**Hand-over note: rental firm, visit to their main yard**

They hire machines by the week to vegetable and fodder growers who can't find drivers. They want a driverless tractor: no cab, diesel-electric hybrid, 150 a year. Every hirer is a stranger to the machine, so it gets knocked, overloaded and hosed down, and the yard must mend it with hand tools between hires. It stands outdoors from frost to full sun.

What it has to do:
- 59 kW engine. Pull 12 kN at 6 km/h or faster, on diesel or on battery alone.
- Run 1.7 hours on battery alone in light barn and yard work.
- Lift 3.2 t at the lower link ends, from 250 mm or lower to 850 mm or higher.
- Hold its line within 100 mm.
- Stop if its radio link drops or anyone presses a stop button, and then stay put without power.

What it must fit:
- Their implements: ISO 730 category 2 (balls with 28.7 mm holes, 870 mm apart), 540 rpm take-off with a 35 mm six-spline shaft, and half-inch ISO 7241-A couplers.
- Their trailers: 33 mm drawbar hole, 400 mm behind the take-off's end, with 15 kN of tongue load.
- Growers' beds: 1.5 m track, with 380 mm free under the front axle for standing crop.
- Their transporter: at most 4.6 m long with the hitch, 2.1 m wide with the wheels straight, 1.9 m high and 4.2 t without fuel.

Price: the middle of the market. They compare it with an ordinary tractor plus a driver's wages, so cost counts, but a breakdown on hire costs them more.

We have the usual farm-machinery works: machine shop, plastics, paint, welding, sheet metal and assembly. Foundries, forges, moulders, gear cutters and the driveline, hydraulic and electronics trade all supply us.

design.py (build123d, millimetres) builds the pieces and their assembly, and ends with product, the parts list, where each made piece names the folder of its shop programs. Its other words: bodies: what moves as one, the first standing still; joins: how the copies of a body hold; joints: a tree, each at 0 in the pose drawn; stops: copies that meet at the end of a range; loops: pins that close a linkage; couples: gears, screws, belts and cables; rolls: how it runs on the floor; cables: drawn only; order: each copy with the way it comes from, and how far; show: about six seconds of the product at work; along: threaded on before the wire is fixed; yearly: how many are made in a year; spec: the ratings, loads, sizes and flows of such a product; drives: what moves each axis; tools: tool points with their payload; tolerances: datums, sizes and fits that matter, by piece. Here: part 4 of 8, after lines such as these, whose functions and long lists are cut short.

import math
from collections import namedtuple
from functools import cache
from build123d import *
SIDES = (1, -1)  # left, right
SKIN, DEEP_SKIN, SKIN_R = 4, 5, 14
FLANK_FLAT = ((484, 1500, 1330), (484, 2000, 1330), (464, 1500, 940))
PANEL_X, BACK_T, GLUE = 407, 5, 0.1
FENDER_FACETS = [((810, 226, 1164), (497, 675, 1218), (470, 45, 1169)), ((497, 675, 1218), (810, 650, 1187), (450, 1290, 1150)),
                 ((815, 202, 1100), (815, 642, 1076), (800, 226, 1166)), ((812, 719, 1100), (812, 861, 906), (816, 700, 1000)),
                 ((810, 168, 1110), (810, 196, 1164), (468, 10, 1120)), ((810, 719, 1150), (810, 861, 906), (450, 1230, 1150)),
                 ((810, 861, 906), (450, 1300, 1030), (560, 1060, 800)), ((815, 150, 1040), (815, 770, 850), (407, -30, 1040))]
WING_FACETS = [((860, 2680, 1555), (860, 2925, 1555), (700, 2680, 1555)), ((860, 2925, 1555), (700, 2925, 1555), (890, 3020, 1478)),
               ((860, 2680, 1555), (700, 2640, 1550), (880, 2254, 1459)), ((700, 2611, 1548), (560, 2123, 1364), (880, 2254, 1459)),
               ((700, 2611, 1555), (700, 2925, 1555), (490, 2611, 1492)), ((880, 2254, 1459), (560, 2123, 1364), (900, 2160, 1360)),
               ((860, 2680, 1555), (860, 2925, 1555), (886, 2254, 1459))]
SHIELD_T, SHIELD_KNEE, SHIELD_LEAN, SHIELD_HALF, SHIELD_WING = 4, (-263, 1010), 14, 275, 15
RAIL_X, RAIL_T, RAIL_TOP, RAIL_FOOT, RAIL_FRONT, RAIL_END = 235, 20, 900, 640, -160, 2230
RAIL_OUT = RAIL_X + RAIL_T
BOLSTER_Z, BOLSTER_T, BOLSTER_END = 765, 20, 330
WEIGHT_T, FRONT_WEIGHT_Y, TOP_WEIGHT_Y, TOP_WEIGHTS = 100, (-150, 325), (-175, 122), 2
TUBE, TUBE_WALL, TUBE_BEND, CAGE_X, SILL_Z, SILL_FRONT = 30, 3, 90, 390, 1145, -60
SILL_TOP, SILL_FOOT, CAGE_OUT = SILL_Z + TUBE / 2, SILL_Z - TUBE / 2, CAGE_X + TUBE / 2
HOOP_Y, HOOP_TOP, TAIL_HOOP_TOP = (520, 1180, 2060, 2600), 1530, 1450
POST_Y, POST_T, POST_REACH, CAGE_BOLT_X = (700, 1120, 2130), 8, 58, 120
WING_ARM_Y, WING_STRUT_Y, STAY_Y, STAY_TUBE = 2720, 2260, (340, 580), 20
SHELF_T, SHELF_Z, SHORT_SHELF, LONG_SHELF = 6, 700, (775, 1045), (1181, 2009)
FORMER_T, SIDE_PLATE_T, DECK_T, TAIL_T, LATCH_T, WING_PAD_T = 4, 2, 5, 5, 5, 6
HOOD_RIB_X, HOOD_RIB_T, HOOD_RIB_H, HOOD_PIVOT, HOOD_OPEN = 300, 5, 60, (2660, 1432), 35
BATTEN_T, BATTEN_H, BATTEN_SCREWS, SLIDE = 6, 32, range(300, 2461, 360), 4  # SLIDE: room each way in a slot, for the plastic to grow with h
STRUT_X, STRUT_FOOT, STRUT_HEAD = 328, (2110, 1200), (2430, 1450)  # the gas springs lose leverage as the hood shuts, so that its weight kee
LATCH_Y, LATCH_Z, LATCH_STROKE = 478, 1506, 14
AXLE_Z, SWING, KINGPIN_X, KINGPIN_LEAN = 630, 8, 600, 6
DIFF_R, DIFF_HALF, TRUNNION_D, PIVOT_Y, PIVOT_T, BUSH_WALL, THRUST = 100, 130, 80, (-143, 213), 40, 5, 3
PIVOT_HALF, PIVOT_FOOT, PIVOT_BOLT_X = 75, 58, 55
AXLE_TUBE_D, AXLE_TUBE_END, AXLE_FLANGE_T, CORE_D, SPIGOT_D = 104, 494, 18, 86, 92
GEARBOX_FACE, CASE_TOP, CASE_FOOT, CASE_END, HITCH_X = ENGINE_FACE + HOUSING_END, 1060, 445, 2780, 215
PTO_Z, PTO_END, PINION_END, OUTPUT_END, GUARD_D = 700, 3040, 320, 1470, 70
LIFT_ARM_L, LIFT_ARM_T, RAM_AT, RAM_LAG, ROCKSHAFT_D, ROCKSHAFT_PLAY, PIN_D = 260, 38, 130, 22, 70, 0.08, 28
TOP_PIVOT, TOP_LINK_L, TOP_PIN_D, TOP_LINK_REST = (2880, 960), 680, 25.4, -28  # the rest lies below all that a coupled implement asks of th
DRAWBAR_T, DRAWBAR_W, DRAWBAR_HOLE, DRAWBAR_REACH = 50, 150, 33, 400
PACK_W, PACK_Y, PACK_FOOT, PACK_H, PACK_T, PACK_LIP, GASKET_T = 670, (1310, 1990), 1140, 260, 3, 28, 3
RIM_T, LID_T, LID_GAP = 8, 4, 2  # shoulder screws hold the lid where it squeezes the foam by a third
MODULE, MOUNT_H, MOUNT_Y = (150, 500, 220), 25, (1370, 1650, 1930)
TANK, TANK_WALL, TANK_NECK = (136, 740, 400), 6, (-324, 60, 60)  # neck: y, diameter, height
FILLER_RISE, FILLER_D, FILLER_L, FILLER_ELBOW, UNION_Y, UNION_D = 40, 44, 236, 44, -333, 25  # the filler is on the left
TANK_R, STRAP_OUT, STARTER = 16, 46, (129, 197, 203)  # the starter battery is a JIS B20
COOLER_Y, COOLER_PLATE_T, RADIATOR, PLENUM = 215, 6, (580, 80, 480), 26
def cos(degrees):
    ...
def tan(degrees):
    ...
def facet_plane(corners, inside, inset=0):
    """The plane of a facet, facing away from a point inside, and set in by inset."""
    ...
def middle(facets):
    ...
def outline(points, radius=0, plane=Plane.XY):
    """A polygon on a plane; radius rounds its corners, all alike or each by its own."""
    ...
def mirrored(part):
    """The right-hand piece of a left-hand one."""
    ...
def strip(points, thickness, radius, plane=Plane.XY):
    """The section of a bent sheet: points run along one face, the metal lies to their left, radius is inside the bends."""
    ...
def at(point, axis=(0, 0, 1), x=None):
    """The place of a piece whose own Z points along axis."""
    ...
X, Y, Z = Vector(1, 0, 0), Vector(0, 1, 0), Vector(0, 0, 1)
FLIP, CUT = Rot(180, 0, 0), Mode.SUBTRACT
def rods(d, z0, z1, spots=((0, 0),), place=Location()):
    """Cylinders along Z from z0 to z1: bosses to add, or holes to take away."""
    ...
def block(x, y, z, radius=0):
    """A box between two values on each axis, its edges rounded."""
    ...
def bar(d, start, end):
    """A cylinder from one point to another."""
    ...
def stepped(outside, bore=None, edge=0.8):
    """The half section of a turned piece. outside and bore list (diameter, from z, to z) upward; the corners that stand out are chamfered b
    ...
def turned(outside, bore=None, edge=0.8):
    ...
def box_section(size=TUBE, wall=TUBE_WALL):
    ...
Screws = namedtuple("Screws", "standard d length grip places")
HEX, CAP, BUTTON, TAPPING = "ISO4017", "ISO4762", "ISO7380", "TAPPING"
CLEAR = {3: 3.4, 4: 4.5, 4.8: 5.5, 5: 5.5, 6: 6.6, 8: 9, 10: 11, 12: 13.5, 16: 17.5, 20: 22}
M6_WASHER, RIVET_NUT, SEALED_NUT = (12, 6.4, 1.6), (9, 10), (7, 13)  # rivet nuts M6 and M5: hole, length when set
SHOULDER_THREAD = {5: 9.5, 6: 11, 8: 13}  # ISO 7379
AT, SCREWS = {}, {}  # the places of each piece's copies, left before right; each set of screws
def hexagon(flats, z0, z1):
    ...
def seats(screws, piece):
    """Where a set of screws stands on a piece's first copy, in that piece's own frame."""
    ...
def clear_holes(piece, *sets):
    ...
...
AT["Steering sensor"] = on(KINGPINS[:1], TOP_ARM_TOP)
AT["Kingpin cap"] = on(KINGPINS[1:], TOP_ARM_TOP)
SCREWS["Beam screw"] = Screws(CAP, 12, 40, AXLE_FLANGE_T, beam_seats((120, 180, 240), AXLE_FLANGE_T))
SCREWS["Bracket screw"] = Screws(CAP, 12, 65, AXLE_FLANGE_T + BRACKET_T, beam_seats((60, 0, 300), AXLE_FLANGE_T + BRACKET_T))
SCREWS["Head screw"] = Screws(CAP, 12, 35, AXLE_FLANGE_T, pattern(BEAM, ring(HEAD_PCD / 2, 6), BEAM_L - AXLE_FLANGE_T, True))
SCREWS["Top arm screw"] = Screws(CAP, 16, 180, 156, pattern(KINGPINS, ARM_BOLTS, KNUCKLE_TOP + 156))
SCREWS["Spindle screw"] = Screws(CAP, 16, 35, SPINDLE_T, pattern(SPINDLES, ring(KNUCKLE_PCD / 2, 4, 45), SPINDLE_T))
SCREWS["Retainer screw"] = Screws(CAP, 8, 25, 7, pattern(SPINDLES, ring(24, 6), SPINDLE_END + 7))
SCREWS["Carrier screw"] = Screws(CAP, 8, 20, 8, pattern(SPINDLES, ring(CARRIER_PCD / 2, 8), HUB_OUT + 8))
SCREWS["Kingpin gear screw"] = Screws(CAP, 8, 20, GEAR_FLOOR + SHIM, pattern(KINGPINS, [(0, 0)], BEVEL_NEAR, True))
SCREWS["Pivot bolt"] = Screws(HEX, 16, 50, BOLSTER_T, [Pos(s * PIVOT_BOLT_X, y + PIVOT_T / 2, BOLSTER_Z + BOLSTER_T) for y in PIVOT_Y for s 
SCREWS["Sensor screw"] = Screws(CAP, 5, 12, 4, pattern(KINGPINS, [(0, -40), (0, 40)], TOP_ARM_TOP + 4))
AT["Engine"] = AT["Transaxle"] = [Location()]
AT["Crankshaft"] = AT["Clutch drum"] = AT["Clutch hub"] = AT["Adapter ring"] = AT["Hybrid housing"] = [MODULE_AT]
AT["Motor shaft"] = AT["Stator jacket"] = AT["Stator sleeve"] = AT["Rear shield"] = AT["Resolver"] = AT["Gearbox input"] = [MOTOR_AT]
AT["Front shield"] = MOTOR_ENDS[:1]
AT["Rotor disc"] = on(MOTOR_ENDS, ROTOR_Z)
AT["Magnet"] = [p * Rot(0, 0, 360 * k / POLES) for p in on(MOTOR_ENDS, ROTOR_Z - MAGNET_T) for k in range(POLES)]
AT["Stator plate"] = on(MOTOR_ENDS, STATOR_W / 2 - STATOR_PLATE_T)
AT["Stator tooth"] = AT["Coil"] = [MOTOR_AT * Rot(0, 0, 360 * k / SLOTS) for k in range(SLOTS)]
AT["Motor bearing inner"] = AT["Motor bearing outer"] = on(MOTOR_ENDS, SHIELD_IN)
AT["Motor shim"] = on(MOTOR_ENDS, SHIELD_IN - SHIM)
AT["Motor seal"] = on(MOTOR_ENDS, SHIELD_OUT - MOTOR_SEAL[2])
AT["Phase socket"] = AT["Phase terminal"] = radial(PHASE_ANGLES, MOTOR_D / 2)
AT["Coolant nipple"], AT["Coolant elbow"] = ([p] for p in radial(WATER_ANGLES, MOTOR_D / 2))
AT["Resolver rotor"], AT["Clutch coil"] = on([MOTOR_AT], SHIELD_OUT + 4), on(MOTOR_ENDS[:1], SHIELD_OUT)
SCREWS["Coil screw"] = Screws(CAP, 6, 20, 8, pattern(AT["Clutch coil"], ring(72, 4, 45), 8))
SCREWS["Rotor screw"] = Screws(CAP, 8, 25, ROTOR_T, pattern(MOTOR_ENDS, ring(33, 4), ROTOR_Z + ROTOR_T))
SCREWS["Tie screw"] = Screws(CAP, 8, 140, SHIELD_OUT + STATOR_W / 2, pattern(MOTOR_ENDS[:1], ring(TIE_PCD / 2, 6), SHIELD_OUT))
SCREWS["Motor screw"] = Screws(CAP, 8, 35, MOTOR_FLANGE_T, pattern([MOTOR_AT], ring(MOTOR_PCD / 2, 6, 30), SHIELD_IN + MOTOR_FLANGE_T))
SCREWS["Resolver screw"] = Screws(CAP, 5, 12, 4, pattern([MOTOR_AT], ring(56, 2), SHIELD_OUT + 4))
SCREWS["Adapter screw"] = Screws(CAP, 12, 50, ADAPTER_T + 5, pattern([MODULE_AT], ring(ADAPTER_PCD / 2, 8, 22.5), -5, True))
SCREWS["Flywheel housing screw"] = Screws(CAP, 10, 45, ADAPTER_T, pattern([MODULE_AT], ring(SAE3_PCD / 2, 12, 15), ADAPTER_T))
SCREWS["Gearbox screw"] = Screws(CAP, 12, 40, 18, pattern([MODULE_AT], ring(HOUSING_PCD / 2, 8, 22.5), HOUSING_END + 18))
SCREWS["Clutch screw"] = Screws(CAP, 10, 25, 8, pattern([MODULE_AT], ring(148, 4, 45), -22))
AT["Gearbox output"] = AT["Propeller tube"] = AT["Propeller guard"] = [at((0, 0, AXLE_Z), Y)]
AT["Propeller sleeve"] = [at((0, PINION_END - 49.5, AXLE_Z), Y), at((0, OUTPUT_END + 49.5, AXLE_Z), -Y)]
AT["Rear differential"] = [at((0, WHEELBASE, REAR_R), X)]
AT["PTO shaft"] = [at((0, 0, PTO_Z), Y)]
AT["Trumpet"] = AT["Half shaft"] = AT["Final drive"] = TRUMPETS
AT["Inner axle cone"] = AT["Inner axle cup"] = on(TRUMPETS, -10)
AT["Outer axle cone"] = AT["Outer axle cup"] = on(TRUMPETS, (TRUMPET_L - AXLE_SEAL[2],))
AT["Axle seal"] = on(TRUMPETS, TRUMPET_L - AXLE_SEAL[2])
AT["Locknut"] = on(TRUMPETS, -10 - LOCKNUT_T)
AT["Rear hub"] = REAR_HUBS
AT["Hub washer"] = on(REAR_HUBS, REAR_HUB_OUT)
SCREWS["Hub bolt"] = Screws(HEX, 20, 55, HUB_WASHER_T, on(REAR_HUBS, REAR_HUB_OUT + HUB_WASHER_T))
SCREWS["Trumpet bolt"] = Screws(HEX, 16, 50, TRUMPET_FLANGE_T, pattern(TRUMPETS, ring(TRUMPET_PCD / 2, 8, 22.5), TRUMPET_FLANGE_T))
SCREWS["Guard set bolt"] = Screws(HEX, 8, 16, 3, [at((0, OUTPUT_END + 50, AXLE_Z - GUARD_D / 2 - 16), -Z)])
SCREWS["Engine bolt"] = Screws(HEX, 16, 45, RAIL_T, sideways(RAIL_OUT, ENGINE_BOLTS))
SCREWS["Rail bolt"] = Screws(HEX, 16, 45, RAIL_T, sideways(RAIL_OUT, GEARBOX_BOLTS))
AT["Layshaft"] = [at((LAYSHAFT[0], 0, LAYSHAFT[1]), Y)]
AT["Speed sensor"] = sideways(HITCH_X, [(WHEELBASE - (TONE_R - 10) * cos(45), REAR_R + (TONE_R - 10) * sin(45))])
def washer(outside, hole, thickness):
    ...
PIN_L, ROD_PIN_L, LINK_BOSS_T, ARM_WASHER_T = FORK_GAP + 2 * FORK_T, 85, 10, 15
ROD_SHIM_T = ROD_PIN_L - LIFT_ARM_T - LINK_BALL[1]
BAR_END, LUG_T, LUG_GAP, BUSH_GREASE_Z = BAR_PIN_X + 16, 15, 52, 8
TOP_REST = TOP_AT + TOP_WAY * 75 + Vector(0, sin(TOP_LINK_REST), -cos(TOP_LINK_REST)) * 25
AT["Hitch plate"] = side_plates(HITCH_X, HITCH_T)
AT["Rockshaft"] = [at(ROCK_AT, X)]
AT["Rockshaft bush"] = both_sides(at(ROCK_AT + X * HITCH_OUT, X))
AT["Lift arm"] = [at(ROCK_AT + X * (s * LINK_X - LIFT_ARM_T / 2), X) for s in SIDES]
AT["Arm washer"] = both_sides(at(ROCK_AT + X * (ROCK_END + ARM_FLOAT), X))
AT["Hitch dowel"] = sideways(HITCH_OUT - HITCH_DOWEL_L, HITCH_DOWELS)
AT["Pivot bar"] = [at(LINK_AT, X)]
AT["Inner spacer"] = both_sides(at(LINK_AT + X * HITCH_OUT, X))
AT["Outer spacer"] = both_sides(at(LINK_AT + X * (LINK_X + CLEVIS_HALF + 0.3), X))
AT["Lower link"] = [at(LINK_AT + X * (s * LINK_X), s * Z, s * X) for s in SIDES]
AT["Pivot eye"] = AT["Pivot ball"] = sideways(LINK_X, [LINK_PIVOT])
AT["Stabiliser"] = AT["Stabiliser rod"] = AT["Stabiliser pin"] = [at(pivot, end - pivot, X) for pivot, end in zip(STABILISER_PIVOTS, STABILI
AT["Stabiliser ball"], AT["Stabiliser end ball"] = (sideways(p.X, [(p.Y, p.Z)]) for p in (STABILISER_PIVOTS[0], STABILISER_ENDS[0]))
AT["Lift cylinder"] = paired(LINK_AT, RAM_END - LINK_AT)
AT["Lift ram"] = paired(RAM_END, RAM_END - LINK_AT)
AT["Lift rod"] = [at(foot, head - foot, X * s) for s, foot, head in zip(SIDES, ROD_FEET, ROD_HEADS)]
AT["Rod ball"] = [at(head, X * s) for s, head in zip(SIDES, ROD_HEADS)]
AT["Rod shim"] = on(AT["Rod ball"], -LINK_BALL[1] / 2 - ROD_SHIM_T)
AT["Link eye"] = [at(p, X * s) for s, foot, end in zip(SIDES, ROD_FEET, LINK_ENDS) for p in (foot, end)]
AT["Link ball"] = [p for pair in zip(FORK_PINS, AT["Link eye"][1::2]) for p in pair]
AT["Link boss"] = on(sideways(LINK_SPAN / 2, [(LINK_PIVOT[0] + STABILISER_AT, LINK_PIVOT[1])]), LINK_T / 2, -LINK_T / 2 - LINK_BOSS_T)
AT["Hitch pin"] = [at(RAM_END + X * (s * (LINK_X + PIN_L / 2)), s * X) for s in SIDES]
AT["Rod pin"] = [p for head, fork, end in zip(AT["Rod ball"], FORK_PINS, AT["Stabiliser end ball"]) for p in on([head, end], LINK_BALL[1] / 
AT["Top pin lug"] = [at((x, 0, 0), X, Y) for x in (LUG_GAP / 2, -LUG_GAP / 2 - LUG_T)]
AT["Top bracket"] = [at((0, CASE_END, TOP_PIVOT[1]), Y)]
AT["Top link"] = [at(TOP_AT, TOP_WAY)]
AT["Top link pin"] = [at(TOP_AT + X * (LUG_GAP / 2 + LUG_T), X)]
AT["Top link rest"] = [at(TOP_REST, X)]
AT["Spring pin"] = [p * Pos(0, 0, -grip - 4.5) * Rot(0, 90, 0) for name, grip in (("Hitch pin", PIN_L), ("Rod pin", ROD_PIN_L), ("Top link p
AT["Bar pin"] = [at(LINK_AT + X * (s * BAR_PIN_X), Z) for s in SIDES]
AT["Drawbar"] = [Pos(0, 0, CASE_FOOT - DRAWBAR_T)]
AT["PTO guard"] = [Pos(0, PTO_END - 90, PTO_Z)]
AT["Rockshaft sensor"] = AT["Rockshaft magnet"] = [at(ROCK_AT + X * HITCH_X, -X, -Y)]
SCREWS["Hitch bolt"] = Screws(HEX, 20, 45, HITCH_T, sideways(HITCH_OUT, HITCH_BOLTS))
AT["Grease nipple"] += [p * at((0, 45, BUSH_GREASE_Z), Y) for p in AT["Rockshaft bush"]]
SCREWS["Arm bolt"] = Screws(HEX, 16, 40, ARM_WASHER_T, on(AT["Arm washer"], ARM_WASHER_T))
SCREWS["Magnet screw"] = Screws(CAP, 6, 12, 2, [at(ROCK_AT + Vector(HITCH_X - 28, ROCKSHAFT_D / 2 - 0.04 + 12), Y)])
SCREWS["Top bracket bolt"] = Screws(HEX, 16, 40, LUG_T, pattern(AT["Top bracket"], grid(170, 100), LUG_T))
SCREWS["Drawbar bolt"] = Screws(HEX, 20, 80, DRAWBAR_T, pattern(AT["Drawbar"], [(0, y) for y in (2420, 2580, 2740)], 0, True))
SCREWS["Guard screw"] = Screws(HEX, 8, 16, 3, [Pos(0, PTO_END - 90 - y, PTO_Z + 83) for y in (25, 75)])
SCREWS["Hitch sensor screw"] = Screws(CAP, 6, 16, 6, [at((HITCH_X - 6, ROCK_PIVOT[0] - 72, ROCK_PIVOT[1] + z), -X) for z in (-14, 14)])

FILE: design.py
def headed_pin(d, grip):
    with BuildPart() as pin:
        revolve(stepped([(d, -grip - 18, 0), (d + 10, 0, 6)], edge=1.5), Axis.Z)
        add(bar(8, (-20, 0, -grip - 4.5), (20, 0, -grip - 4.5)), mode=CUT)
    return pin.part


def make_hitch_pin():
    return headed_pin(PIN_D, PIN_L)


def make_rod_shim():
    return washer(40, PIN_D + 0.2, ROD_SHIM_T)


def make_rod_pin():
    return headed_pin(PIN_D, ROD_PIN_L)


def make_top_link_pin():
    return headed_pin(TOP_PIN_D, LUG_GAP + 2 * LUG_T)


def make_spring_pin():
    return turned([(8, -22.5, 22.5)], [(5, -22.5, 22.5)], 0.5)


def make_bar_pin():
    return turned([(10, -37.5, 37.5)], [(6, -37.5, 37.5)], 0.5)


def make_top_bracket():
    with BuildPart() as plate:
        with BuildSketch():
            RectangleRounded(226, 156, 15)
        extrude(amount=LUG_T)
        add(clear_holes("Top bracket", "Top bracket bolt"), mode=CUT)
    return plate.part


def make_top_pin_lug():
    y, z, root = *TOP_PIVOT, CASE_END + LUG_T
    with BuildPart() as lug:
        with BuildSketch():
            add(outline([(root, z - 66), (TOP_REST.Y + 28, TOP_REST.Z - 28), (TOP_REST.Y + 28, TOP_REST.Z + 22), (y + 20, z + 48), (root, z + 66)], [0, 20, 20, 40, 0]))
            with Locations(TOP_PIVOT):
                Circle(TOP_PIN_D / 2 + 0.2, mode=CUT)
            with Locations((TOP_REST.Y, TOP_REST.Z)):
                Circle(10.15, mode=CUT)
        extrude(amount=LUG_T)
    return lug.part


def make_top_link_rest():
    with BuildPart() as rest:
        Cylinder(10, LUG_GAP + 2 * LUG_T + 16)
    return rest.part


def make_top_link():
    """A turnbuckle with a ball eye at each end."""
    with BuildPart() as link:
        add(rods(28, 0, TOP_LINK_L) + rods(44, 150, TOP_LINK_L - 150) + [hexagon(46, 132, 150), bar(12, (-70, 0, TOP_LINK_L / 2), (70, 0, TOP_LINK_L / 2))])
        add([bar(d, (-w, 0, z), (w, 0, z)) for z in (0, TOP_LINK_L) for d, w in ((70, 15), (42, 25.5))])
        add([bar(25.7, (-30, 0, z), (30, 0, z)) for z in (0, TOP_LINK_L)], mode=CUT)
    return link.part


def make_drawbar():
    """The 15 kN tongue load of category 2 bends it with 200 MPa at the last bolt."""
    w, end = DRAWBAR_W / 2, PTO_END + DRAWBAR_REACH + 48
    with BuildPart() as tongue:
        with BuildSketch():
            add(outline([(-45, 2370), (45, 2370), (w, 2660), (w, 2850), (45, end), (-45, end), (-w, 2850), (-w, 2660)], [15, 15, 0, 0, 40, 40, 0, 0]))
            with Locations((0, PTO_END + DRAWBAR_REACH)):
                Circle(DRAWBAR_HOLE / 2, mode=CUT)
        extrude(amount=DRAWBAR_T)
        add(clear_holes("Drawbar", "Drawbar bolt"), mode=CUT)
    return tongue.part


def make_pto_guard():
    with BuildPart() as guard:
        extrude(strip([(145, -60), (145, 83), (-145, 83), (-145, -60)], 3, 4, Plane.XZ.offset(100)), 260, dir=Y)
        add(clear_holes("PTO guard", "Guard screw"), mode=CUT)
    return guard.part


def make_rockshaft_sensor():
    """A Hall ring round the magnet."""
    with BuildPart() as sensor:
        add(rods(100, 0, 20) + [block((0, 84), (-26, 26), (0, 6))])
        add(rods(ROCKSHAFT_D + 12, 0, 20) + clear_holes("Rockshaft sensor", "Hitch sensor screw"), mode=CUT)
    return sensor.part


def make_rockshaft_magnet():
    """A magnet ring on a collar, which a screw sets on the shaft."""
    with BuildPart() as collar:
        revolve(stepped([(ROCKSHAFT_D + 10, 2, 21), (ROCKSHAFT_D + 20, 21, 35)], [(ROCKSHAFT_D, 2, 35)]), Axis.Z)
        add(rods(6, 0, -14, place=seats("Magnet screw", "Rockshaft magnet")[0]), mode=CUT)
    return collar.part


# ================================================================ frame
STOP_Z = AXLE_Z + RAIL_OUT * tan(SWING) + AXLE_TUBE_D / 2 / cos(SWING)  # the rails are the axle's swing stops
NOSE_BOLTS = [(-110, 815), (-50, 865)]
SHORT_SHELF_X = RAIL_OUT + SHELF_T + STARTER[0] / 2 + 0.25
COOLER_TOP = RAIL_TOP + COOLER_PLATE_T
AT["Rail"] = side_plates(RAIL_X, RAIL_T)
AT["Bolster"] = [Pos(0, 0, BOLSTER_Z)]
AT["Cooler plate"] = [Pos(0, COOLER_Y, RAIL_TOP)]
AT["Post"] = [p for y in POST_Y for p in both_sides(Pos(0, y, 0))]
AT["Short shelf"] = both_sides(Pos(0, sum(SHORT_SHELF) / 2, SHELF_Z))
AT["Tank shelf"] = both_sides(Pos(0, sum(LONG_SHELF) / 2, SHELF_Z))
WEIGHT_Z, RECEIVER_FEET = BOLSTER_Z + BOLSTER_T, [(1665 + s * 290, RAIL_FOOT + 30) for s in SIDES]
AT["Front weight"], AT["Top weight"] = [Pos(0, 0, WEIGHT_Z)], [Pos(0, 0, WEIGHT_Z + (k + 1) * WEIGHT_T) for k in range(TOP_WEIGHTS)]
SCREWS["Weight bolt"] = Screws(HEX, 16, 50, RAIL_T, sideways(RAIL_OUT, [(y, WEIGHT_Z + WEIGHT_T / 2) for y in (60, 260)]))
SCREWS["Top weight bolt"] = Screws(HEX, 20, 240, TOP_WEIGHTS * WEIGHT_T, pattern(AT["Top weight"][-1:], [(s * 160, -20) for s in SIDES], WEIGHT_T))
SCREWS["Nose bolt"] = Screws(HEX, 12, 25, NOSE_STAY_T, sideways(RAIL_OUT + NOSE_STAY_T, NOSE_BOLTS))
SCREWS["Post bolt"] = Screws(CAP, 8, 12, TUBE_WALL, [Pos(s * CAGE_X, y, SILL_FOOT + TUBE_WALL) for s in SIDES for y in POST_Y])
SCREWS["Cage bolt"] = Screws(CAP, 8, 20, TUBE_WALL, [Pos(s * CAGE_BOLT_X, HOOP_Y[3], SILL_FOOT + TUBE_WALL) for s in SIDES])


@cache
def make_rail():
    with BuildPart() as rail:
        with BuildSketch():
            add(outline([(RAIL_FRONT, STOP_Z), (BOLSTER_END, STOP_Z), (480, RAIL_FOOT), (RAIL_END, RAIL_FOOT), (RAIL_END, RAIL_TOP), (RAIL_FRONT, RAIL_TOP)], [15, 100, 100, 40, 40, 15]))
            with Locations(*NOSE_BOLTS):
                Circle(6, mode=CUT)
            with Locations(*RECEIVER_FEET):
                Circle(5, mode=CUT)
        extrude(amount=RAIL_T)
        add(clear_holes("Rail", "Engine bolt", "Rail bolt", "Weight bolt"), mode=CUT)
    return rail.part


def make_bolster():
    with BuildPart() as plate:
        with BuildSketch():
            with Locations((0, (RAIL_FRONT + 8 + BOLSTER_END) / 2)):
                Rectangle(2 * RAIL_X, BOLSTER_END - RAIL_FRONT - 8)
        extrude(amount=BOLSTER_T)
        add(clear_holes("Bolster", "Pivot bolt"), mode=CUT)
    return plate.part


def weight_plan(span, half):
    return outline([(-half, span[0]), (half, span[0]), (half, span[1]), (-half, span[1])], 15)


def make_front_weight():
    """It lies on the bolster between the rails. Slots leave the pivot bolts free."""
    with BuildPart() as weight:
        with BuildSketch():
            add(weight_plan(FRONT_WEIGHT_Y, RAIL_X - 0.1))
            for y, end in zip(PIVOT_Y, FRONT_WEIGHT_Y):
                with Locations(*((s * PIVOT_BOLT_X, end) for s in SIDES)):
                    SlotOverall(2 * abs(end - y - PIVOT_T / 2) + 48, 48, rotation=90, mode=CUT)
        extrude(amount=WEIGHT_T)
        add(tapped_holes("Front weight", "Weight bolt", "Top weight bolt"), mode=CUT)
    return weight.part


def make_top_weight():
    with BuildPart() as weight:
        with BuildSketch():
            add(weight_plan(TOP_WEIGHT_Y, RAIL_X - 3))
            with Locations(*(tuple(p.position)[:2] for p in SCREWS["Top weight bolt"].places)):
                Circle(CLEAR[20] / 2, mode=CUT)
        extrude(amount=WEIGHT_T)
    return weight.part


def make_cooler_plate():
    with BuildPart() as plate:
        with BuildSketch():
            RectangleRounded(2 * RAIL_OUT + 70, 170, 10)
            with Locations(*((s * PIVOT_BOLT_X, PIVOT_Y[1] + PIVOT_T / 2 - COOLER_Y) for s in SIDES)):
                Circle(24, mode=CUT)
            with Locations(*RADIATOR_FEET):
                Circle(3, mode=CUT)
        extrude(amount=COOLER_PLATE_T)
    return plate.part


def make_post():
    """An outrigger from the rail up to the sill, with its top folded over."""
    web, inner = -POST_REACH, CAGE_OUT - 62
    with BuildPart() as post:
        extrude(strip([(24, SILL_FOOT), (web, SILL_FOOT), (web, RAIL_FOOT)], POST_T, 12, Plane.YZ.offset(RAIL_OUT)), CAGE_OUT - RAIL_OUT, dir=X)
        face = [(RAIL_OUT, RAIL_FOOT + 20), (RAIL_OUT + 50, RAIL_FOOT + 20), (CAGE_OUT - 1, 1020), (CAGE_OUT - 1, SILL_TOP), (inner, SILL_TOP), (inner, 1060), (RAIL_OUT, RAIL_TOP)]
        extrude(outline(face, plane=Plane.XZ), 100, both=True, mode=Mode.INTERSECT)
        add(rods(8, SILL_FOOT - POST_T, SILL_FOOT, [(CAGE_X, 0)]), mode=CUT)
    return post.part


def shelf(span, centre, holes):
    """A trough, welded to the rail by its inner lip."""
    length = span[1] - span[0]
    with BuildPart() as tray:
        extrude(strip([(RAIL_OUT, 50), (RAIL_OUT, 0), (2 * centre - RAIL_OUT, 0), (2 * centre - RAIL_OUT, 44)], SHELF_T, 8, Plane.XZ), length / 2, both=True)
        add(rods(6, 0, SHELF_T, [(centre + x, y) for x, y in holes]), mode=CUT)
    return tray.part


SHELF_HOLES, STRAP_HOLES = grid(36, 236), [(0, s * (TANK[1] / 2 + 30)) for s in SIDES]
RADIATOR_FEET = grid(2 * RAIL_OUT + 36, 116)


def make_short_shelf():
    return shelf(SHORT_SHELF, SHORT_SHELF_X, SHELF_HOLES)


def make_tank_shelf():
    with BuildPart() as tray:
        add(shelf(LONG_SHELF, SHELF_X, [(STRAP_OUT, y) for _, y in STRAP_HOLES]))
        add(rods(UNION_D + 13, 0, SHELF_T, [(SHELF_X, s * UNION_Y) for s in SIDES]), mode=CUT)
    return tray.part


# ---------------------------------------------------------------- body cage
SIDE_SCREWS = [(y, SILL_Z) for y in (250, 470, 850, 1480, 1960)] + [(HOOP_Y[0], 1382)]
FORMER_Z, TAIL_FORMER_Z = (1290, 1350), (1240, 1300)
TAIL_Y_AT, DECK_TOP = HOOP_Y[3] + TUBE / 2, SILL_TOP + DECK_T
WING_UNDER = [facet_plane(WING_FACETS[k], middle(WING_FACETS), SKIN) for k in (0, 3, 4)]


def height_on(plane, x, y):
    o, n = plane.origin, plane.z_dir
    return Vector(x, y, o.Z - (n.X * (x - o.X) + n.Y * (y - o.Y)) / n.Z)


def flipped(place):
    """The place of the same symmetric piece on the right."""
    p, m = Plane(place), lambda v: Vector(-v.X, v.Y, v.Z)
    return at(m(p.origin), m(p.z_dir), m(p.x_dir))

def with_right(places):
    return places + [flipped(p) for p in places]


WING_PAD = at(height_on(WING_UNDER[1], 570, WING_STRUT_Y), WING_UNDER[1].z_dir)
FENDER_UNDER = facet_plane(FENDER_FACETS[0], middle(FENDER_FACETS), DEEP_SKIN)
STAY_WAY = (X - FENDER_UNDER.z_dir * FENDER_UNDER.z_dir.X).normalized()
AT["Left sill"], AT["Right sill"] = [Pos(CAGE_X, 0, SILL_Z)], [Pos(-CAGE_X, 0, SILL_Z)]
AT["Cross tube"] = [Pos(0, HOOP_Y[1], SILL_Z)]
AT["Deck tube"] = [Pos(0, y, SILL_Z) for y in HOOP_Y[2:]]
AT["Hoop"] = [Pos(0, y, 0) for y in HOOP_Y[:3]]
AT["Tail hoop"] = [Pos(0, HOOP_Y[3], 0)]
AT["Wing arm"] = both_sides(Pos(0, WING_ARM_Y, 0))
AT["Wing pad"] = with_right([WING_PAD * Pos(0, 0, -WING_PAD_T)])
AT["Fender stay"] = with_right([at(height_on(FENDER_UNDER, PANEL_X, y), STAY_WAY, -FENDER_UNDER.z_dir) for y in STAY_Y])
AT["Side plate"] = side_plates(CAGE_OUT, SIDE_PLATE_T)
INSET_T, INSET_PLANE = 3, facet_plane(FLANK_FLAT, (0, 1500, 1700), DEEP_SKIN)
INSET_AT = at(INSET_PLANE.origin, -INSET_PLANE.z_dir, Y)
AT["Flank inset"] = [INSET_AT, flipped(INSET_AT) * Pos(0, 0, INSET_T) * FLIP]
FORMERS = ["Nose former", "Middle former", "Rear former", "Tail former"]
AT.update({name: cross_plates(y - TUBE / 2 - FORMER_T, FORMER_T) for name, y in zip(FORMERS, HOOP_Y)})
AT["Deck"] = [Pos(0, 0, SILL_TOP)]
AT["Tail panel"] = [at((0, TAIL_Y_AT, 0), Y, -X)]
AT["Nose stay"] = side_plates(RAIL_OUT, NOSE_STAY_T)
BACK_SCREWS = {"Cheek back": [(-70, 1145), (190, 1280), (620, 1290), (830, 1285), (1110, 1285)], "Fender back": [(190, 1168), (720, 1182), (1000, 1100), (1110, 920), (1260, 1080)],
               "Pod back": [(1290, 520), (1330, 810), (1640, 655), (1935, 870)]}
AT.update({name: side_plates(PANEL_X, BACK_T) for name in BACK_SCREWS})
BACK_SPOTS = [spot for spots in BACK_SCREWS.values() for spot in spots]
SCREWS["Back screw"] = Screws(BUTTON, 6, 12, SIDE_PLATE_T, on(sideways(CAGE_OUT, BACK_SPOTS), (0,)))
SCREWS["Side screw"] = Screws(BUTTON, 6, 12, SIDE_PLATE_T, sideways(PANEL_X, SIDE_SCREWS))
SCREWS["Former screw"] = Screws(BUTTON, 6, 16, FORMER_T, [at((s * CAGE_X, y - TUBE / 2 - FORMER_T, z), -Y) for s in SIDES for y in HOOP_Y for z in (TAIL_FORMER_Z if y == HOOP_Y[3] else FORMER_Z)])
SCREWS["Deck screw"] = Screws(BUTTON, 6, 16, DECK_T, [Pos(s * 350, y, DECK_TOP) for y in HOOP_Y[2:] for s in SIDES])
SCREWS["Tail screw"] = Screws(BUTTON, 6, 16, TAIL_T, [at((s * CAGE_X, TAIL_Y_AT + TAIL_T, z), Y) for s in SIDES for z in (1200, 1270)])
AT["Wing washer"] = on(with_right([at(height_on(WING_UNDER[0], 800, WING_ARM_Y)), at(height_on(WING_UNDER[2], 580, WING_ARM_Y), WING_UNDER[2].z_dir), WING_PAD * Pos(0, -28, 0)]), SKIN)
SCREWS["Wing screw"] = Screws(BUTTON, 6, 16, SKIN + M6_WASHER[2], on(AT["Wing washer"], M6_WASHER[2]))
SCREWS["Rib screw"] = Screws(TAPPING, 4.8, 19, GRILLE_T, pattern([GRILLE.location], [(x, y) for x, kind in RIB_ROWS for y in rib_screws(kind)], -GRILLE_T, True))
SCREWS["Housing screw"] = Screws(TAPPING, 4.8, 19, GRILLE_T, pattern([GRILLE.location], [(s * x, y) for s in SIDES for x, y in LAMP_SCREWS], -GRILLE_T, True))


def wall_holes(places, back=0):
    """Holes for rivet nuts in the near wall of a tube, under screws that grip back."""
    return [hole for place in places for hole in rods(RIVET_NUT[0], 0.5 - back, -back - TUBE_WALL - 1, place=place)]


def make_rivet_nut():
    return turned([(RIVET_NUT[0], -RIVET_NUT[1], 0)], [(6, -RIVET_NUT[1], 0)], 0.4)  # flush head; the bulge that forms behind the wall is left off


def foot_holes(spots):
    """A screw's head drops through the top wall and clamps the bottom one."""
    return rods(CLEAR[8], -TUBE, 0, spots) + rods(14, 0, TUBE, spots)


def sill(s):
    own = lambda places: [Pos(-s * CAGE_X, 0, -SILL_Z) * p for p in places if p.position.X * s > 0 and p.position.Z < 1200]
    with BuildPart() as tube:
        extrude(Plane.XZ.offset(-SILL_FRONT) * box_section(), WING_ARM_Y + 25 - SILL_FRONT, dir=Y)
        add(foot_holes([(0, y) for y in POST_Y]) + wall_holes(own(SCREWS["Side screw"].places), SIDE_PLATE_T) + wall_holes(own(AT["Battery mount"])), mode=CUT)
    return tube.part


def make_left_sill():
    return sill(1)


def make_right_sill():
    return sill(-1)


def make_cross_tube():
    with BuildPart() as tube:
        extrude(Plane.YZ * box_section(), CAGE_X - TUBE / 2, both=True)
    return tube.part


def make_deck_tube():
    with BuildPart() as tube:
        add(make_cross_tube())
        add(foot_holes([(s * CAGE_BOLT_X, 0) for s in SIDES]) + wall_holes([Pos(s * 350, 0, TUBE / 2) for s in SIDES]), mode=CUT)
    return tube.part


def hoop_path(top):
    return [Vector(s * CAGE_X, 0, z) for s, z in ((1, SILL_TOP), (1, top - TUBE / 2), (-1, top - TUBE / 2), (-1, SILL_TOP))]


def hoop(top, front, other):
    with BuildPart() as tube:
        add(bent_tube(hoop_path(top), TUBE_BEND, box_section()))
        add(wall_holes([at((s * CAGE_X, -TUBE / 2, z), -Y) for s in SIDES for z in front] + other), mode=CUT)
    return tube.part


@cache
def make_hoop():
    return hoop(HOOP_TOP, FORMER_Z, sideways(CAGE_OUT, [(0, SIDE_SCREWS[-1][1])]))


@cache
def make_tail_hoop():
    return hoop(TAIL_HOOP_TOP, TAIL_FORMER_Z, [Pos(0, -HOOP_Y[3] - TAIL_T) * p for p in SCREWS["Tail screw"].places])


def wing_arm_path():
    under = lambda k, x: height_on(facet_plane(WING_FACETS[k], middle(WING_FACETS), SKIN + TUBE / 2), x, WING_ARM_Y) - Y * WING_ARM_Y
    top, low, high = under(0, 835), under(4, CAGE_X), under(4, 700)
    return [Vector(CAGE_X, 0, SILL_TOP), low, low + (high - low) * ((top.Z - low.Z) / (high.Z - low.Z)), top]


@cache
def make_wing_arm():
    with BuildPart() as arm:
        add(bent_tube(wing_arm_path(), TUBE_BEND, box_section()))
        add(wall_holes([Pos(0, -WING_ARM_Y) * p for p in AT["Wing washer"][:2]], SKIN), mode=CUT)
    return arm.part


def cut_tube(section, place, ends):
    """A straight tube along the Z of place, cut off at two planes that face away from it."""
    with BuildPart() as tube:
        extrude(section, 700, both=True)
        for plane in ends:
            split(bisect_by=Plane(place.inverse() * plane.location), keep=Keep.BOTTOM)
    return tube.part


STRUT_ROOT = Vector(CAGE_X, WING_STRUT_Y, SILL_TOP)
WING_STRUT_AT = at(STRUT_ROOT + X * 4, (WING_PAD * Pos(0, 8, -WING_PAD_T)).position - STRUT_ROOT - X * 4)
AT["Left wing strut"], AT["Right wing strut"] = [WING_STRUT_AT], [flipped(WING_STRUT_AT) * Rot(0, 0, 180)]


def make_left_wing_strut():
    return cut_tube(Circle(9) - Circle(7), WING_STRUT_AT, [Plane(STRUT_ROOT, z_dir=-Z), Plane(AT["Wing pad"][0])])


def make_right_wing_strut():
    return mirrored(make_left_wing_strut())


def make_wing_washer():
    return washer(*M6_WASHER)


def make_wing_pad():
    with BuildPart() as pad:
        with BuildSketch():
            RectangleRounded(60, 84, 10)
            with Locations((0, -28), (0, 28)):
                Circle(3, mode=CUT)
        extrude(amount=WING_PAD_T)
    return pad.part


def make_fender_stay():
    place = AT["Fender stay"][0]
    return cut_tube(Pos(STAY_TUBE / 2, 0) * box_section(STAY_TUBE, 2), place, [Plane((PANEL_X, 0, 0), z_dir=-X), Plane(place * Pos(0, 0, 360))])


def former(index):
    """A rib of the flank's own plastic, solvent-welded inside it and screwed to a hoop; it bends aside as the flank grows with heat."""
    y, inner = HOOP_Y[index] - TUBE / 2, CAGE_X - 14
    low = (TAIL_FORMER_Z if index == 3 else FORMER_Z)
    foot = (1428, 1428, 1300, 1470)[index]
    top = (1566, 1648, 1604, 1510)[index]
    inside = lambda z: min(flank_body(DEEP_SKIN).find_intersection_points(Axis((600, y - t, z), -X))[0][0].X for t in (0, FORMER_T)) - 0.1
    curve = [(inside(z), z) for z in (foot + (top - foot) * k / 12 for k in range(13))]
    with BuildPart() as rib:
        with BuildSketch():
            with BuildLine():
                Spline(*curve)
                Polyline(curve[-1], (inner, top), (inner, low[0] - 16), (CAGE_OUT - 1, low[0] - 16), (CAGE_OUT - 1, min(foot - 20, 1405)) if foot > 1350 else (CAGE_OUT, low[0] - 15), curve[0])
            make_face()
            with Locations(*((CAGE_X, z) for z in low)):
                Circle(CLEAR[6] / 2, mode=CUT)
        extrude(amount=FORMER_T, dir=Z)
    return rib.part


def make_nose_former():
    return former(0)


def make_middle_former():
    return former(1)


def make_rear_former():
    return former(2)


def make_tail_former():
    return former(3)


SIDE_CAMERA, POD_WINDOW = (1010, 1352), [(1420, 680), (1780, 680), (1900, 870), (1480, 870)]
WHEEL_ARCH = [(1122, 740), (1020, 1000), (900, 1090), (40, 1110)]


def panel_back(name, body, trim, openings):
    """The panel's rim is solvent-welded to this plate of the same plastic, which is screwed to the side plate."""
    rim = PANEL_BASE.to_local_coords(section(panel_body(body, 0), PANEL_BASE))
    with BuildPart() as back:
        with BuildSketch():
            add(rim)
            add(trim, mode=Mode.INTERSECT)
            add(openings, mode=CUT)
            with Locations(*BACK_SCREWS[name]):
                Circle(RIVET_NUT[0] / 2, mode=CUT)
        extrude(amount=BACK_T, dir=Z)
    return back.part


def make_cheek_back():
    return panel_back("Cheek back", "cheek", cheek_trim(), [Pos(*spot) * Circle(10) for spot in CHEEK_LEADS])


def make_fender_back():
    stays = [Pos(p.position.Y, p.position.Z - STAY_TUBE / 2 - 1) * Rectangle(STAY_TUBE + 10, STAY_TUBE + 6) for p in AT["Fender stay"][:len(STAY_Y)]]
    return panel_back("Fender back", "fender", fender_trim(), [outline([*WHEEL_ARCH, (40, 740)]), *stays, *(Pos(*spot) * Circle(10) for spot in SIDE_SCREWS[:3])])


def make_pod_back():
    return panel_back("Pod back", "pod", Pos(1600, 700) * Rectangle(1200, 700), [outline(POD_WINDOW, 25)])


def make_back_nut():
    return make_rivet_nut()


@cache
def make_side_plate():
    """The black inner wing, which carries the cheek, the front fender and the pod."""
    edge = [(-120, 1056), (-180, 1100), (118, 1400), (1250, 1400), (1420, 1170), (1990, 1170), (1990, 990), (2030, 920), (1836, 618), (1660, 618), (1400, 448), (1175, 448), *WHEEL_ARCH]
    with BuildPart() as plate:
        with BuildSketch():
            add(outline(edge, 8))
            add([outline(POD_WINDOW, 25), filler_slot(CAGE_OUT, PANEL_X)], mode=CUT)
            with Locations(*BACK_SPOTS):
                SlotOverall(CLEAR[6] + 2 * SLIDE, CLEAR[6], mode=CUT)
            with Locations((350, 1378)), GridLocations(60, 0, 5, 1):
                SlotOverall(48, 14, mode=CUT)
            with Locations(SIDE_CAMERA, *CHEEK_LEADS):
                Circle(8.25, mode=CUT)
        extrude(amount=SIDE_PLATE_T)
        add(clear_holes("Side plate", "Side screw"), mode=CUT)
    return plate.part


def make_flank_inset():
    """Slanted slots let the battery's bay breathe."""
    own = lambda y, z: tuple((AT["Flank inset"][0].inverse() * Pos(474, y, z)).position)[:2]
    with BuildPart() as inset:
        with BuildSketch():
            add(outline([own(y, z) for y, z in ((1612, 966), (1535, 1100), (1515, 1172), (1594, 1252), (1872, 1340), (2062, 1294), (1962, 966))], 10))
            for k in range(4):
                foot, top = Vector(own(1690 + 60 * k, 1030)), Vector(own(1770 + 60 * k, 1240))
                SlotCenterPoint((foot + top) / 2, top, 8, mode=CUT)
        extrude(amount=INSET_T)
    return inset.part


def make_nose_stay():
    back = lambda z: (shield_y(z) + SHIELD_T / cos(SHIELD_LEAN) + 0.2, z)
    with BuildPart() as stay:
        extrude(outline([back(640), (back(640)[0] + 20, 650), (-120, 770), (-20, 830), (-20, 895), (back(960)[0] + 30, 960), back(960)], [0, 10, 20, 15, 15, 15, 0]), NOSE_STAY_T)
        add(clear_holes("Nose stay", "Nose bolt"), mode=CUT)
    return stay.part


# ---------------------------------------------------------------- hood
HOOD_AT = Vector(0, *HOOD_PIVOT)
GAS_FOOT, GAS_HEAD = Vector(STRUT_X, *STRUT_FOOT), Vector(STRUT_X, *STRUT_HEAD)
GAS_L = (GAS_HEAD - GAS_FOOT).length
GAS_TRAVEL = (HOOD_AT + (GAS_HEAD - HOOD_AT).rotate(Axis.X, -HOOD_OPEN) - GAS_FOOT).length - GAS_L
RIB_OUT, HINGE_T, HINGE_PLAY, STRUT_LUG_T, EYE_W = HOOD_RIB_X + HOOD_RIB_T, 6, 0.5, 12, 30
AT["Hood rib"] = side_plates(HOOD_RIB_X, HOOD_RIB_T)
AT["Hood bow"] = [at((0, 1350, 0), Y, -X)]
AT["Hinge lug"] = side_plates(HOOD_RIB_X - HINGE_T - HINGE_PLAY, HINGE_T)
AT["Strut lug"] = side_plates(RIB_OUT - STRUT_LUG_T, STRUT_LUG_T)
AT["Gas spring"] = with_right([at(GAS_FOOT, GAS_HEAD - GAS_FOOT, X)])
AT["Gas spring rod"] = with_right([at(GAS_HEAD, GAS_HEAD - GAS_FOOT, X)])
AT["Strut bolt"] = sideways(RIB_OUT + EYE_W, [STRUT_FOOT, STRUT_HEAD])
AT["Hinge bolt"] = sideways(RIB_OUT + HINGE_PLAY, [HOOD_PIVOT])
AT["Hinge nut"] = on(sideways(HOOD_RIB_X - HINGE_PLAY - HINGE_T, [HOOD_PIVOT]), (0,))
AT["Strut nut"] = on(AT["Strut bolt"][1::2], (-EYE_W - HOOD_RIB_T,))
AT["Latch plate"] = [at((0, HOOP_Y[0] - TUBE / 2, 0), -Y, X)]
AT["Hood lock"] = AT["Hood lock bolt"] = [at((HOOD_RIB_X - 4, LATCH_Y + 5, LATCH_Z), X)]
SCREWS["Lock screw"] = Screws(CAP, 5, 10, 4, [at((x, HOOP_Y[0] - TUBE / 2 - LATCH_T - 4, LATCH_Z - 34), -Y) for x in (225, 275)])


def under_hood(x, y):
    return hood_body(SKIN).find_intersection_points(Axis((x, y, 2000), -Z))[0][0].Z - 0.1


BATTEN_SPOTS = [(y, round(under_hood(HOOD_RIB_X, y) - BATTEN_H / 2 - 2)) for y in BATTEN_SCREWS]
AT["Hood batten"] = side_plates(HOOD_RIB_X - BATTEN_T, BATTEN_T)
SCREWS["Batten screw"] = Screws(BUTTON, 6, 16, HOOD_RIB_T, sideways(RIB_OUT, BATTEN_SPOTS))


def make_hood_batten():
    """Of the shell's own plastic, solvent-welded along it."""
    top = [(y, under_hood(HOOD_RIB_X, y)) for y in range(160, 2561, 200)]
    low = [(y, z - BATTEN_H) for y, z in top]
    with BuildPart() as batten:
        with BuildSketch():
            with BuildLine():
                for line in (top, low):
                    Spline(*line)
                for k in (0, -1):
                    Line(top[k], low[k])
            make_face()
            with Locations(*BATTEN_SPOTS):
                Circle(RIVET_NUT[0] / 2, mode=CUT)
        extrude(amount=BATTEN_T, dir=Z)
    return batten.part


@cache
def make_hood_rib():
    """Screwed to its batten through slots, with ears for the hinge, the gas spring and the lock, and a foot that rests on the first hoop."""
    top = [(y, under_hood(RIB_OUT, y) - 2) for y in range(160, 2621, 205)]
    low = lambda y: (y, under_hood(RIB_OUT, y) - HOOD_RIB_H)
    (hy, hz), (gy, gz), rest = HOOD_PIVOT, STRUT_HEAD, HOOP_Y[0]
    under = [(hy + 20, hz + 14), (hy + 20, hz - 18), (hy - 20, hz - 18), (hy - 28, hz + 34), low(2540), low(gy + 80), (gy + 16, gz - 18), (gy - 16, gz - 18), low(gy - 60), *map(low, (1800, 1500, 1200, 900, 640)),
             (rest + 25, HOOP_TOP), (LATCH_Y + 23, HOOP_TOP), (LATCH_Y + 23, LATCH_Z - 16), (LATCH_Y - 13, LATCH_Z - 16), low(400), (160, top[0][1] - 22)]
    with BuildPart() as rib:
        with BuildSketch():
            with BuildLine():
                Spline(*top)
                Polyline(top[-1], *under, top[0])
            make_face()
            for spot, d in ((HOOD_PIVOT, 10.3), (STRUT_HEAD, 6)):
                with Locations(spot):
                    Circle(d / 2, mode=CUT)
            with Locations((LATCH_Y + 5, LATCH_Z)):
                SlotOverall(18, 13, mode=CUT)
            with Locations(*BATTEN_SPOTS):
                SlotOverall(CLEAR[6] + 2 * SLIDE, CLEAR[6], mode=CUT)
        extrude(amount=HOOD_RIB_T, dir=Z)
    return rib.part


def make_hood_bow():
    y, half = AT["Hood bow"][0].position.Y, HOOD_RIB_X - BATTEN_T - 0.2
    edge, top = under_hood(half, y), under_hood(0, y)
    with BuildPart() as bow:
        with BuildSketch():
            with BuildLine():
                ThreePointArc((-half, edge), (0, top), (half, edge))
                Polyline((half, edge), (half, edge - 36), (-half, edge - 36), (-half, edge))
            make_face()
        extrude(amount=HOOD_RIB_T, dir=Z)
    return bow.part


def make_hinge_lug():
    y, z = HOOD_PIVOT
    with BuildPart() as lug:
        extrude(outline([(TAIL_Y_AT, TAIL_HOOP_TOP - 28), (y + 18, z - 20), (y + 18, z + 18), (TAIL_Y_AT, TAIL_HOOP_TOP - 2)], [0, 15, 15, 0]), HINGE_T)
        add(rods(8, 0, HINGE_T, [HOOD_PIVOT]), mode=CUT)
    return lug.part


def shoulder_screw(d, shoulder, thread):
    with BuildPart() as bolt:
        add(rods(1.6 * d, 0, 0.7 * d) + rods(d, -shoulder, 0) + rods(thread, -shoulder - SHOULDER_THREAD[thread], 0))
        add(hexagon(d / 2, 0.3 * d, d), mode=CUT)
    return bolt.part


def make_hinge_bolt():
    return shoulder_screw(10, HOOD_RIB_T + 2 * HINGE_PLAY, 8)


def make_strut_lug():
    y, z = STRUT_FOOT
    with BuildPart() as lug:
        extrude(outline([(y - 35, DECK_TOP), (y + 35, DECK_TOP), (y + 16, z + 18), (y - 16, z + 18)], [0, 0, 14, 14]), STRUT_LUG_T)
        add(rods(6, 0, STRUT_LUG_T, [STRUT_FOOT]), mode=CUT)
    return lug.part


def make_strut_bolt():
    return shoulder_screw(8, EYE_W, 6)


def strut_eye():
    inner = RIB_OUT - STRUT_X
    return bar(18, (inner + 0.2, 0, 0), (inner + EYE_W - 0.2, 0, 0)).cut(bar(8.2, (-EYE_W, 0, 0), (EYE_W, 0, 0)))


def make_gas_spring():
    with BuildPart() as tube:
        add([strut_eye(), *rods(9, 6, 140), *rods(22, 140, GAS_L - 30)])
        add(rods(18.1, GAS_L - 61 - GAS_TRAVEL, GAS_L - 50) + rods(10.1, GAS_L - 60, GAS_L), mode=CUT)
    return tube.part


def make_gas_spring_rod():
    with BuildPart() as piston:
        add([strut_eye(), *rods(9.9, -60 - GAS_TRAVEL, -6), *rods(18, -60 - GAS_TRAVEL, -50 - GAS_TRAVEL)])
    return piston.part


def make_latch_plate():
    with BuildPart() as plate:
        extrude(outline([(205, LATCH_Z - 48), (292, LATCH_Z - 48), (292, HOOP_TOP - 10), (205, HOOP_TOP - 10)], 6), LATCH_T)
        add(tapped_holes("Latch plate", "Lock screw"), mode=CUT)
    return plate.part


def make_hood_lock():
    back = HOOP_Y[0] - TUBE / 2 - LATCH_T - LATCH_Y - 5
    with BuildPart() as lock:
        add([block((-16, back), (-18, 18), (-86, 0)), block((back - 4, back), (-44, 0), (-86, -6))])
        add([block((-5.05, 5.05), (-5.05, 5.05), (-60, 0)), *rods(16.1, -46 - LATCH_STROKE, -40), *clear_holes("Hood lock", "Lock screw")], mode=CUT)
    return lock.part


def make_hood_lock_bolt():
    """The rib pushes it back by its ramp as the hood is shut."""
    tip = LATCH_STROKE - 1
    with BuildPart() as bolt:
        extrude(outline([(-5, -46), (5, -46), (5, tip - 10), (-5, tip)], plane=Plane.YZ), 5, both=True)
        add(rods(16, -46, -40))
    return bolt.part


# ================================================================ battery
PACK_AT, PACK_L = Pos(0, sum(PACK_Y) / 2, PACK_FOOT), PACK_Y[1] - PACK_Y[0]
PACK_FLOOR, PACK_LID = PACK_AT * Pos(0, 0, PACK_T), PACK_AT * Pos(0, 0, PACK_H + LID_GAP)
LID_SCREWS = [spot for s in SIDES for u in (-300, -100, 100, 300) for spot in ((s * (PACK_W / 2 + 17), u), (u, s * (PACK_L / 2 + 17)))]
BAY_Y, ANGLE_T = PACK_L / 2 - 85, 5
GLAND_X, GLAND_Z, GLAND_D, FUSE_X, VENT_X = (-205, -85, 0), 85, 25, 40, -200
MODULE_PITCH, POLE, POLE_H, STUB_Z, STUB_L, BUSBAR = MODULE[0] + 8, (45, MODULE[1] / 2 - 25), 14, 135, 14, (30, 3)
UNION_SPOTS = [(s * (1.5 * MODULE_PITCH + POLE[0]), PACK_T + STUB_Z) for s in SIDES]
AT["Battery tray"], AT["Battery lid"], AT["Battery gasket"] = [PACK_AT], [PACK_LID], [PACK_AT * Pos(0, 0, PACK_H)]
AT["Battery rim"] = [PACK_AT * Pos(0, 0, PACK_H - RIM_T)]
AT["Battery rear end"], AT["Battery bulkhead"], AT["Battery front end"] = ([PACK_AT * at((0, y, 0), -Y, X)] for y in (PACK_L / 2, MODULE[1] / 2 - 62, PACK_T - PACK_L / 2))
AT["Battery angle"] = both_sides(Pos(PACK_W / 2, sum(PACK_Y) / 2, SILL_TOP + MOUNT_H))
AT["Battery mount"] = [Pos(s * CAGE_X, y, SILL_TOP) for s in SIDES for y in MOUNT_Y]
AT["Battery module"] = [PACK_FLOOR * Pos((k - 1.5) * MODULE_PITCH, -75) for k in range(4)]
AT["Busbar"] = pattern(AT["Battery module"][:-1], [(MODULE_PITCH / 2, POLE[1])], MODULE[2] + POLE_H)
BUSBAR_HOLES = [(s * (MODULE_PITCH / 2 - POLE[0]), 0) for s in SIDES]
SCREWS["Pole screw"] = Screws(HEX, 8, 16, BUSBAR[1], pattern(AT["Busbar"], BUSBAR_HOLES, BUSBAR[1]))
AT["Coolant union"] = [PACK_AT * at((x, PACK_L / 2, z), Y) for x, z in UNION_SPOTS]
AT["Vent valve"] = [PACK_LID * Pos(VENT_X, BAY_Y, LID_T)]
AT["Contactor"] = [PACK_FLOOR * Pos(x, BAY_Y) for x in GLAND_X[:2]]

AT["Main fuse"], AT["Cell monitor"] = [PACK_FLOOR * Pos(FUSE_X, BAY_Y)], [PACK_FLOOR * Pos(215, BAY_Y)]
AT["Service plug"] = [PACK_LID * Pos(FUSE_X, BAY_Y, LID_T)]
AT["Battery gland"] = [PACK_AT * at((x, PACK_L / 2, GLAND_Z), Y) for x in GLAND_X]
AT["Gland nut"] = on(AT["Battery gland"] + AT["Coolant union"], (-PACK_T,)) + on(AT["Vent valve"], (-LID_T,))
AT["Bonded seal"] = pattern(AT["Battery module"], [(0, -200), (0, 200)], -PACK_T, True)
AT["Lid screw"] = pattern([PACK_LID], LID_SCREWS, LID_T)
SCREWS["Module screw"] = Screws(BUTTON, 8, 16, PACK_T + 1, on(AT["Bonded seal"], 1))
SCREWS["Mount screw"] = Screws(HEX, 6, 12, ANGLE_T, on(AT["Battery mount"], MOUNT_H + ANGLE_T))

# Boxed units: width, length, height; their feet take two screws, or four on the large ones
DEVICES = {"Contactor": (66, 66, 110), "Main fuse": (100, 44, 46), "Cell monitor": (150, 100, 45), "Service plug": (80, 60, 50), "Inverter": (240, 190, 120), "Converter": (240, 190, 120),
           "Computer": (150, 130, 75), "Fuse box": (90, 130, 80), "Navigation receiver": (110, 80, 40), "Safety relay": (90, 70, 45)}
TAIL_IN = lambda x, z: at((x, TAIL_Y_AT, z), -Y, X)
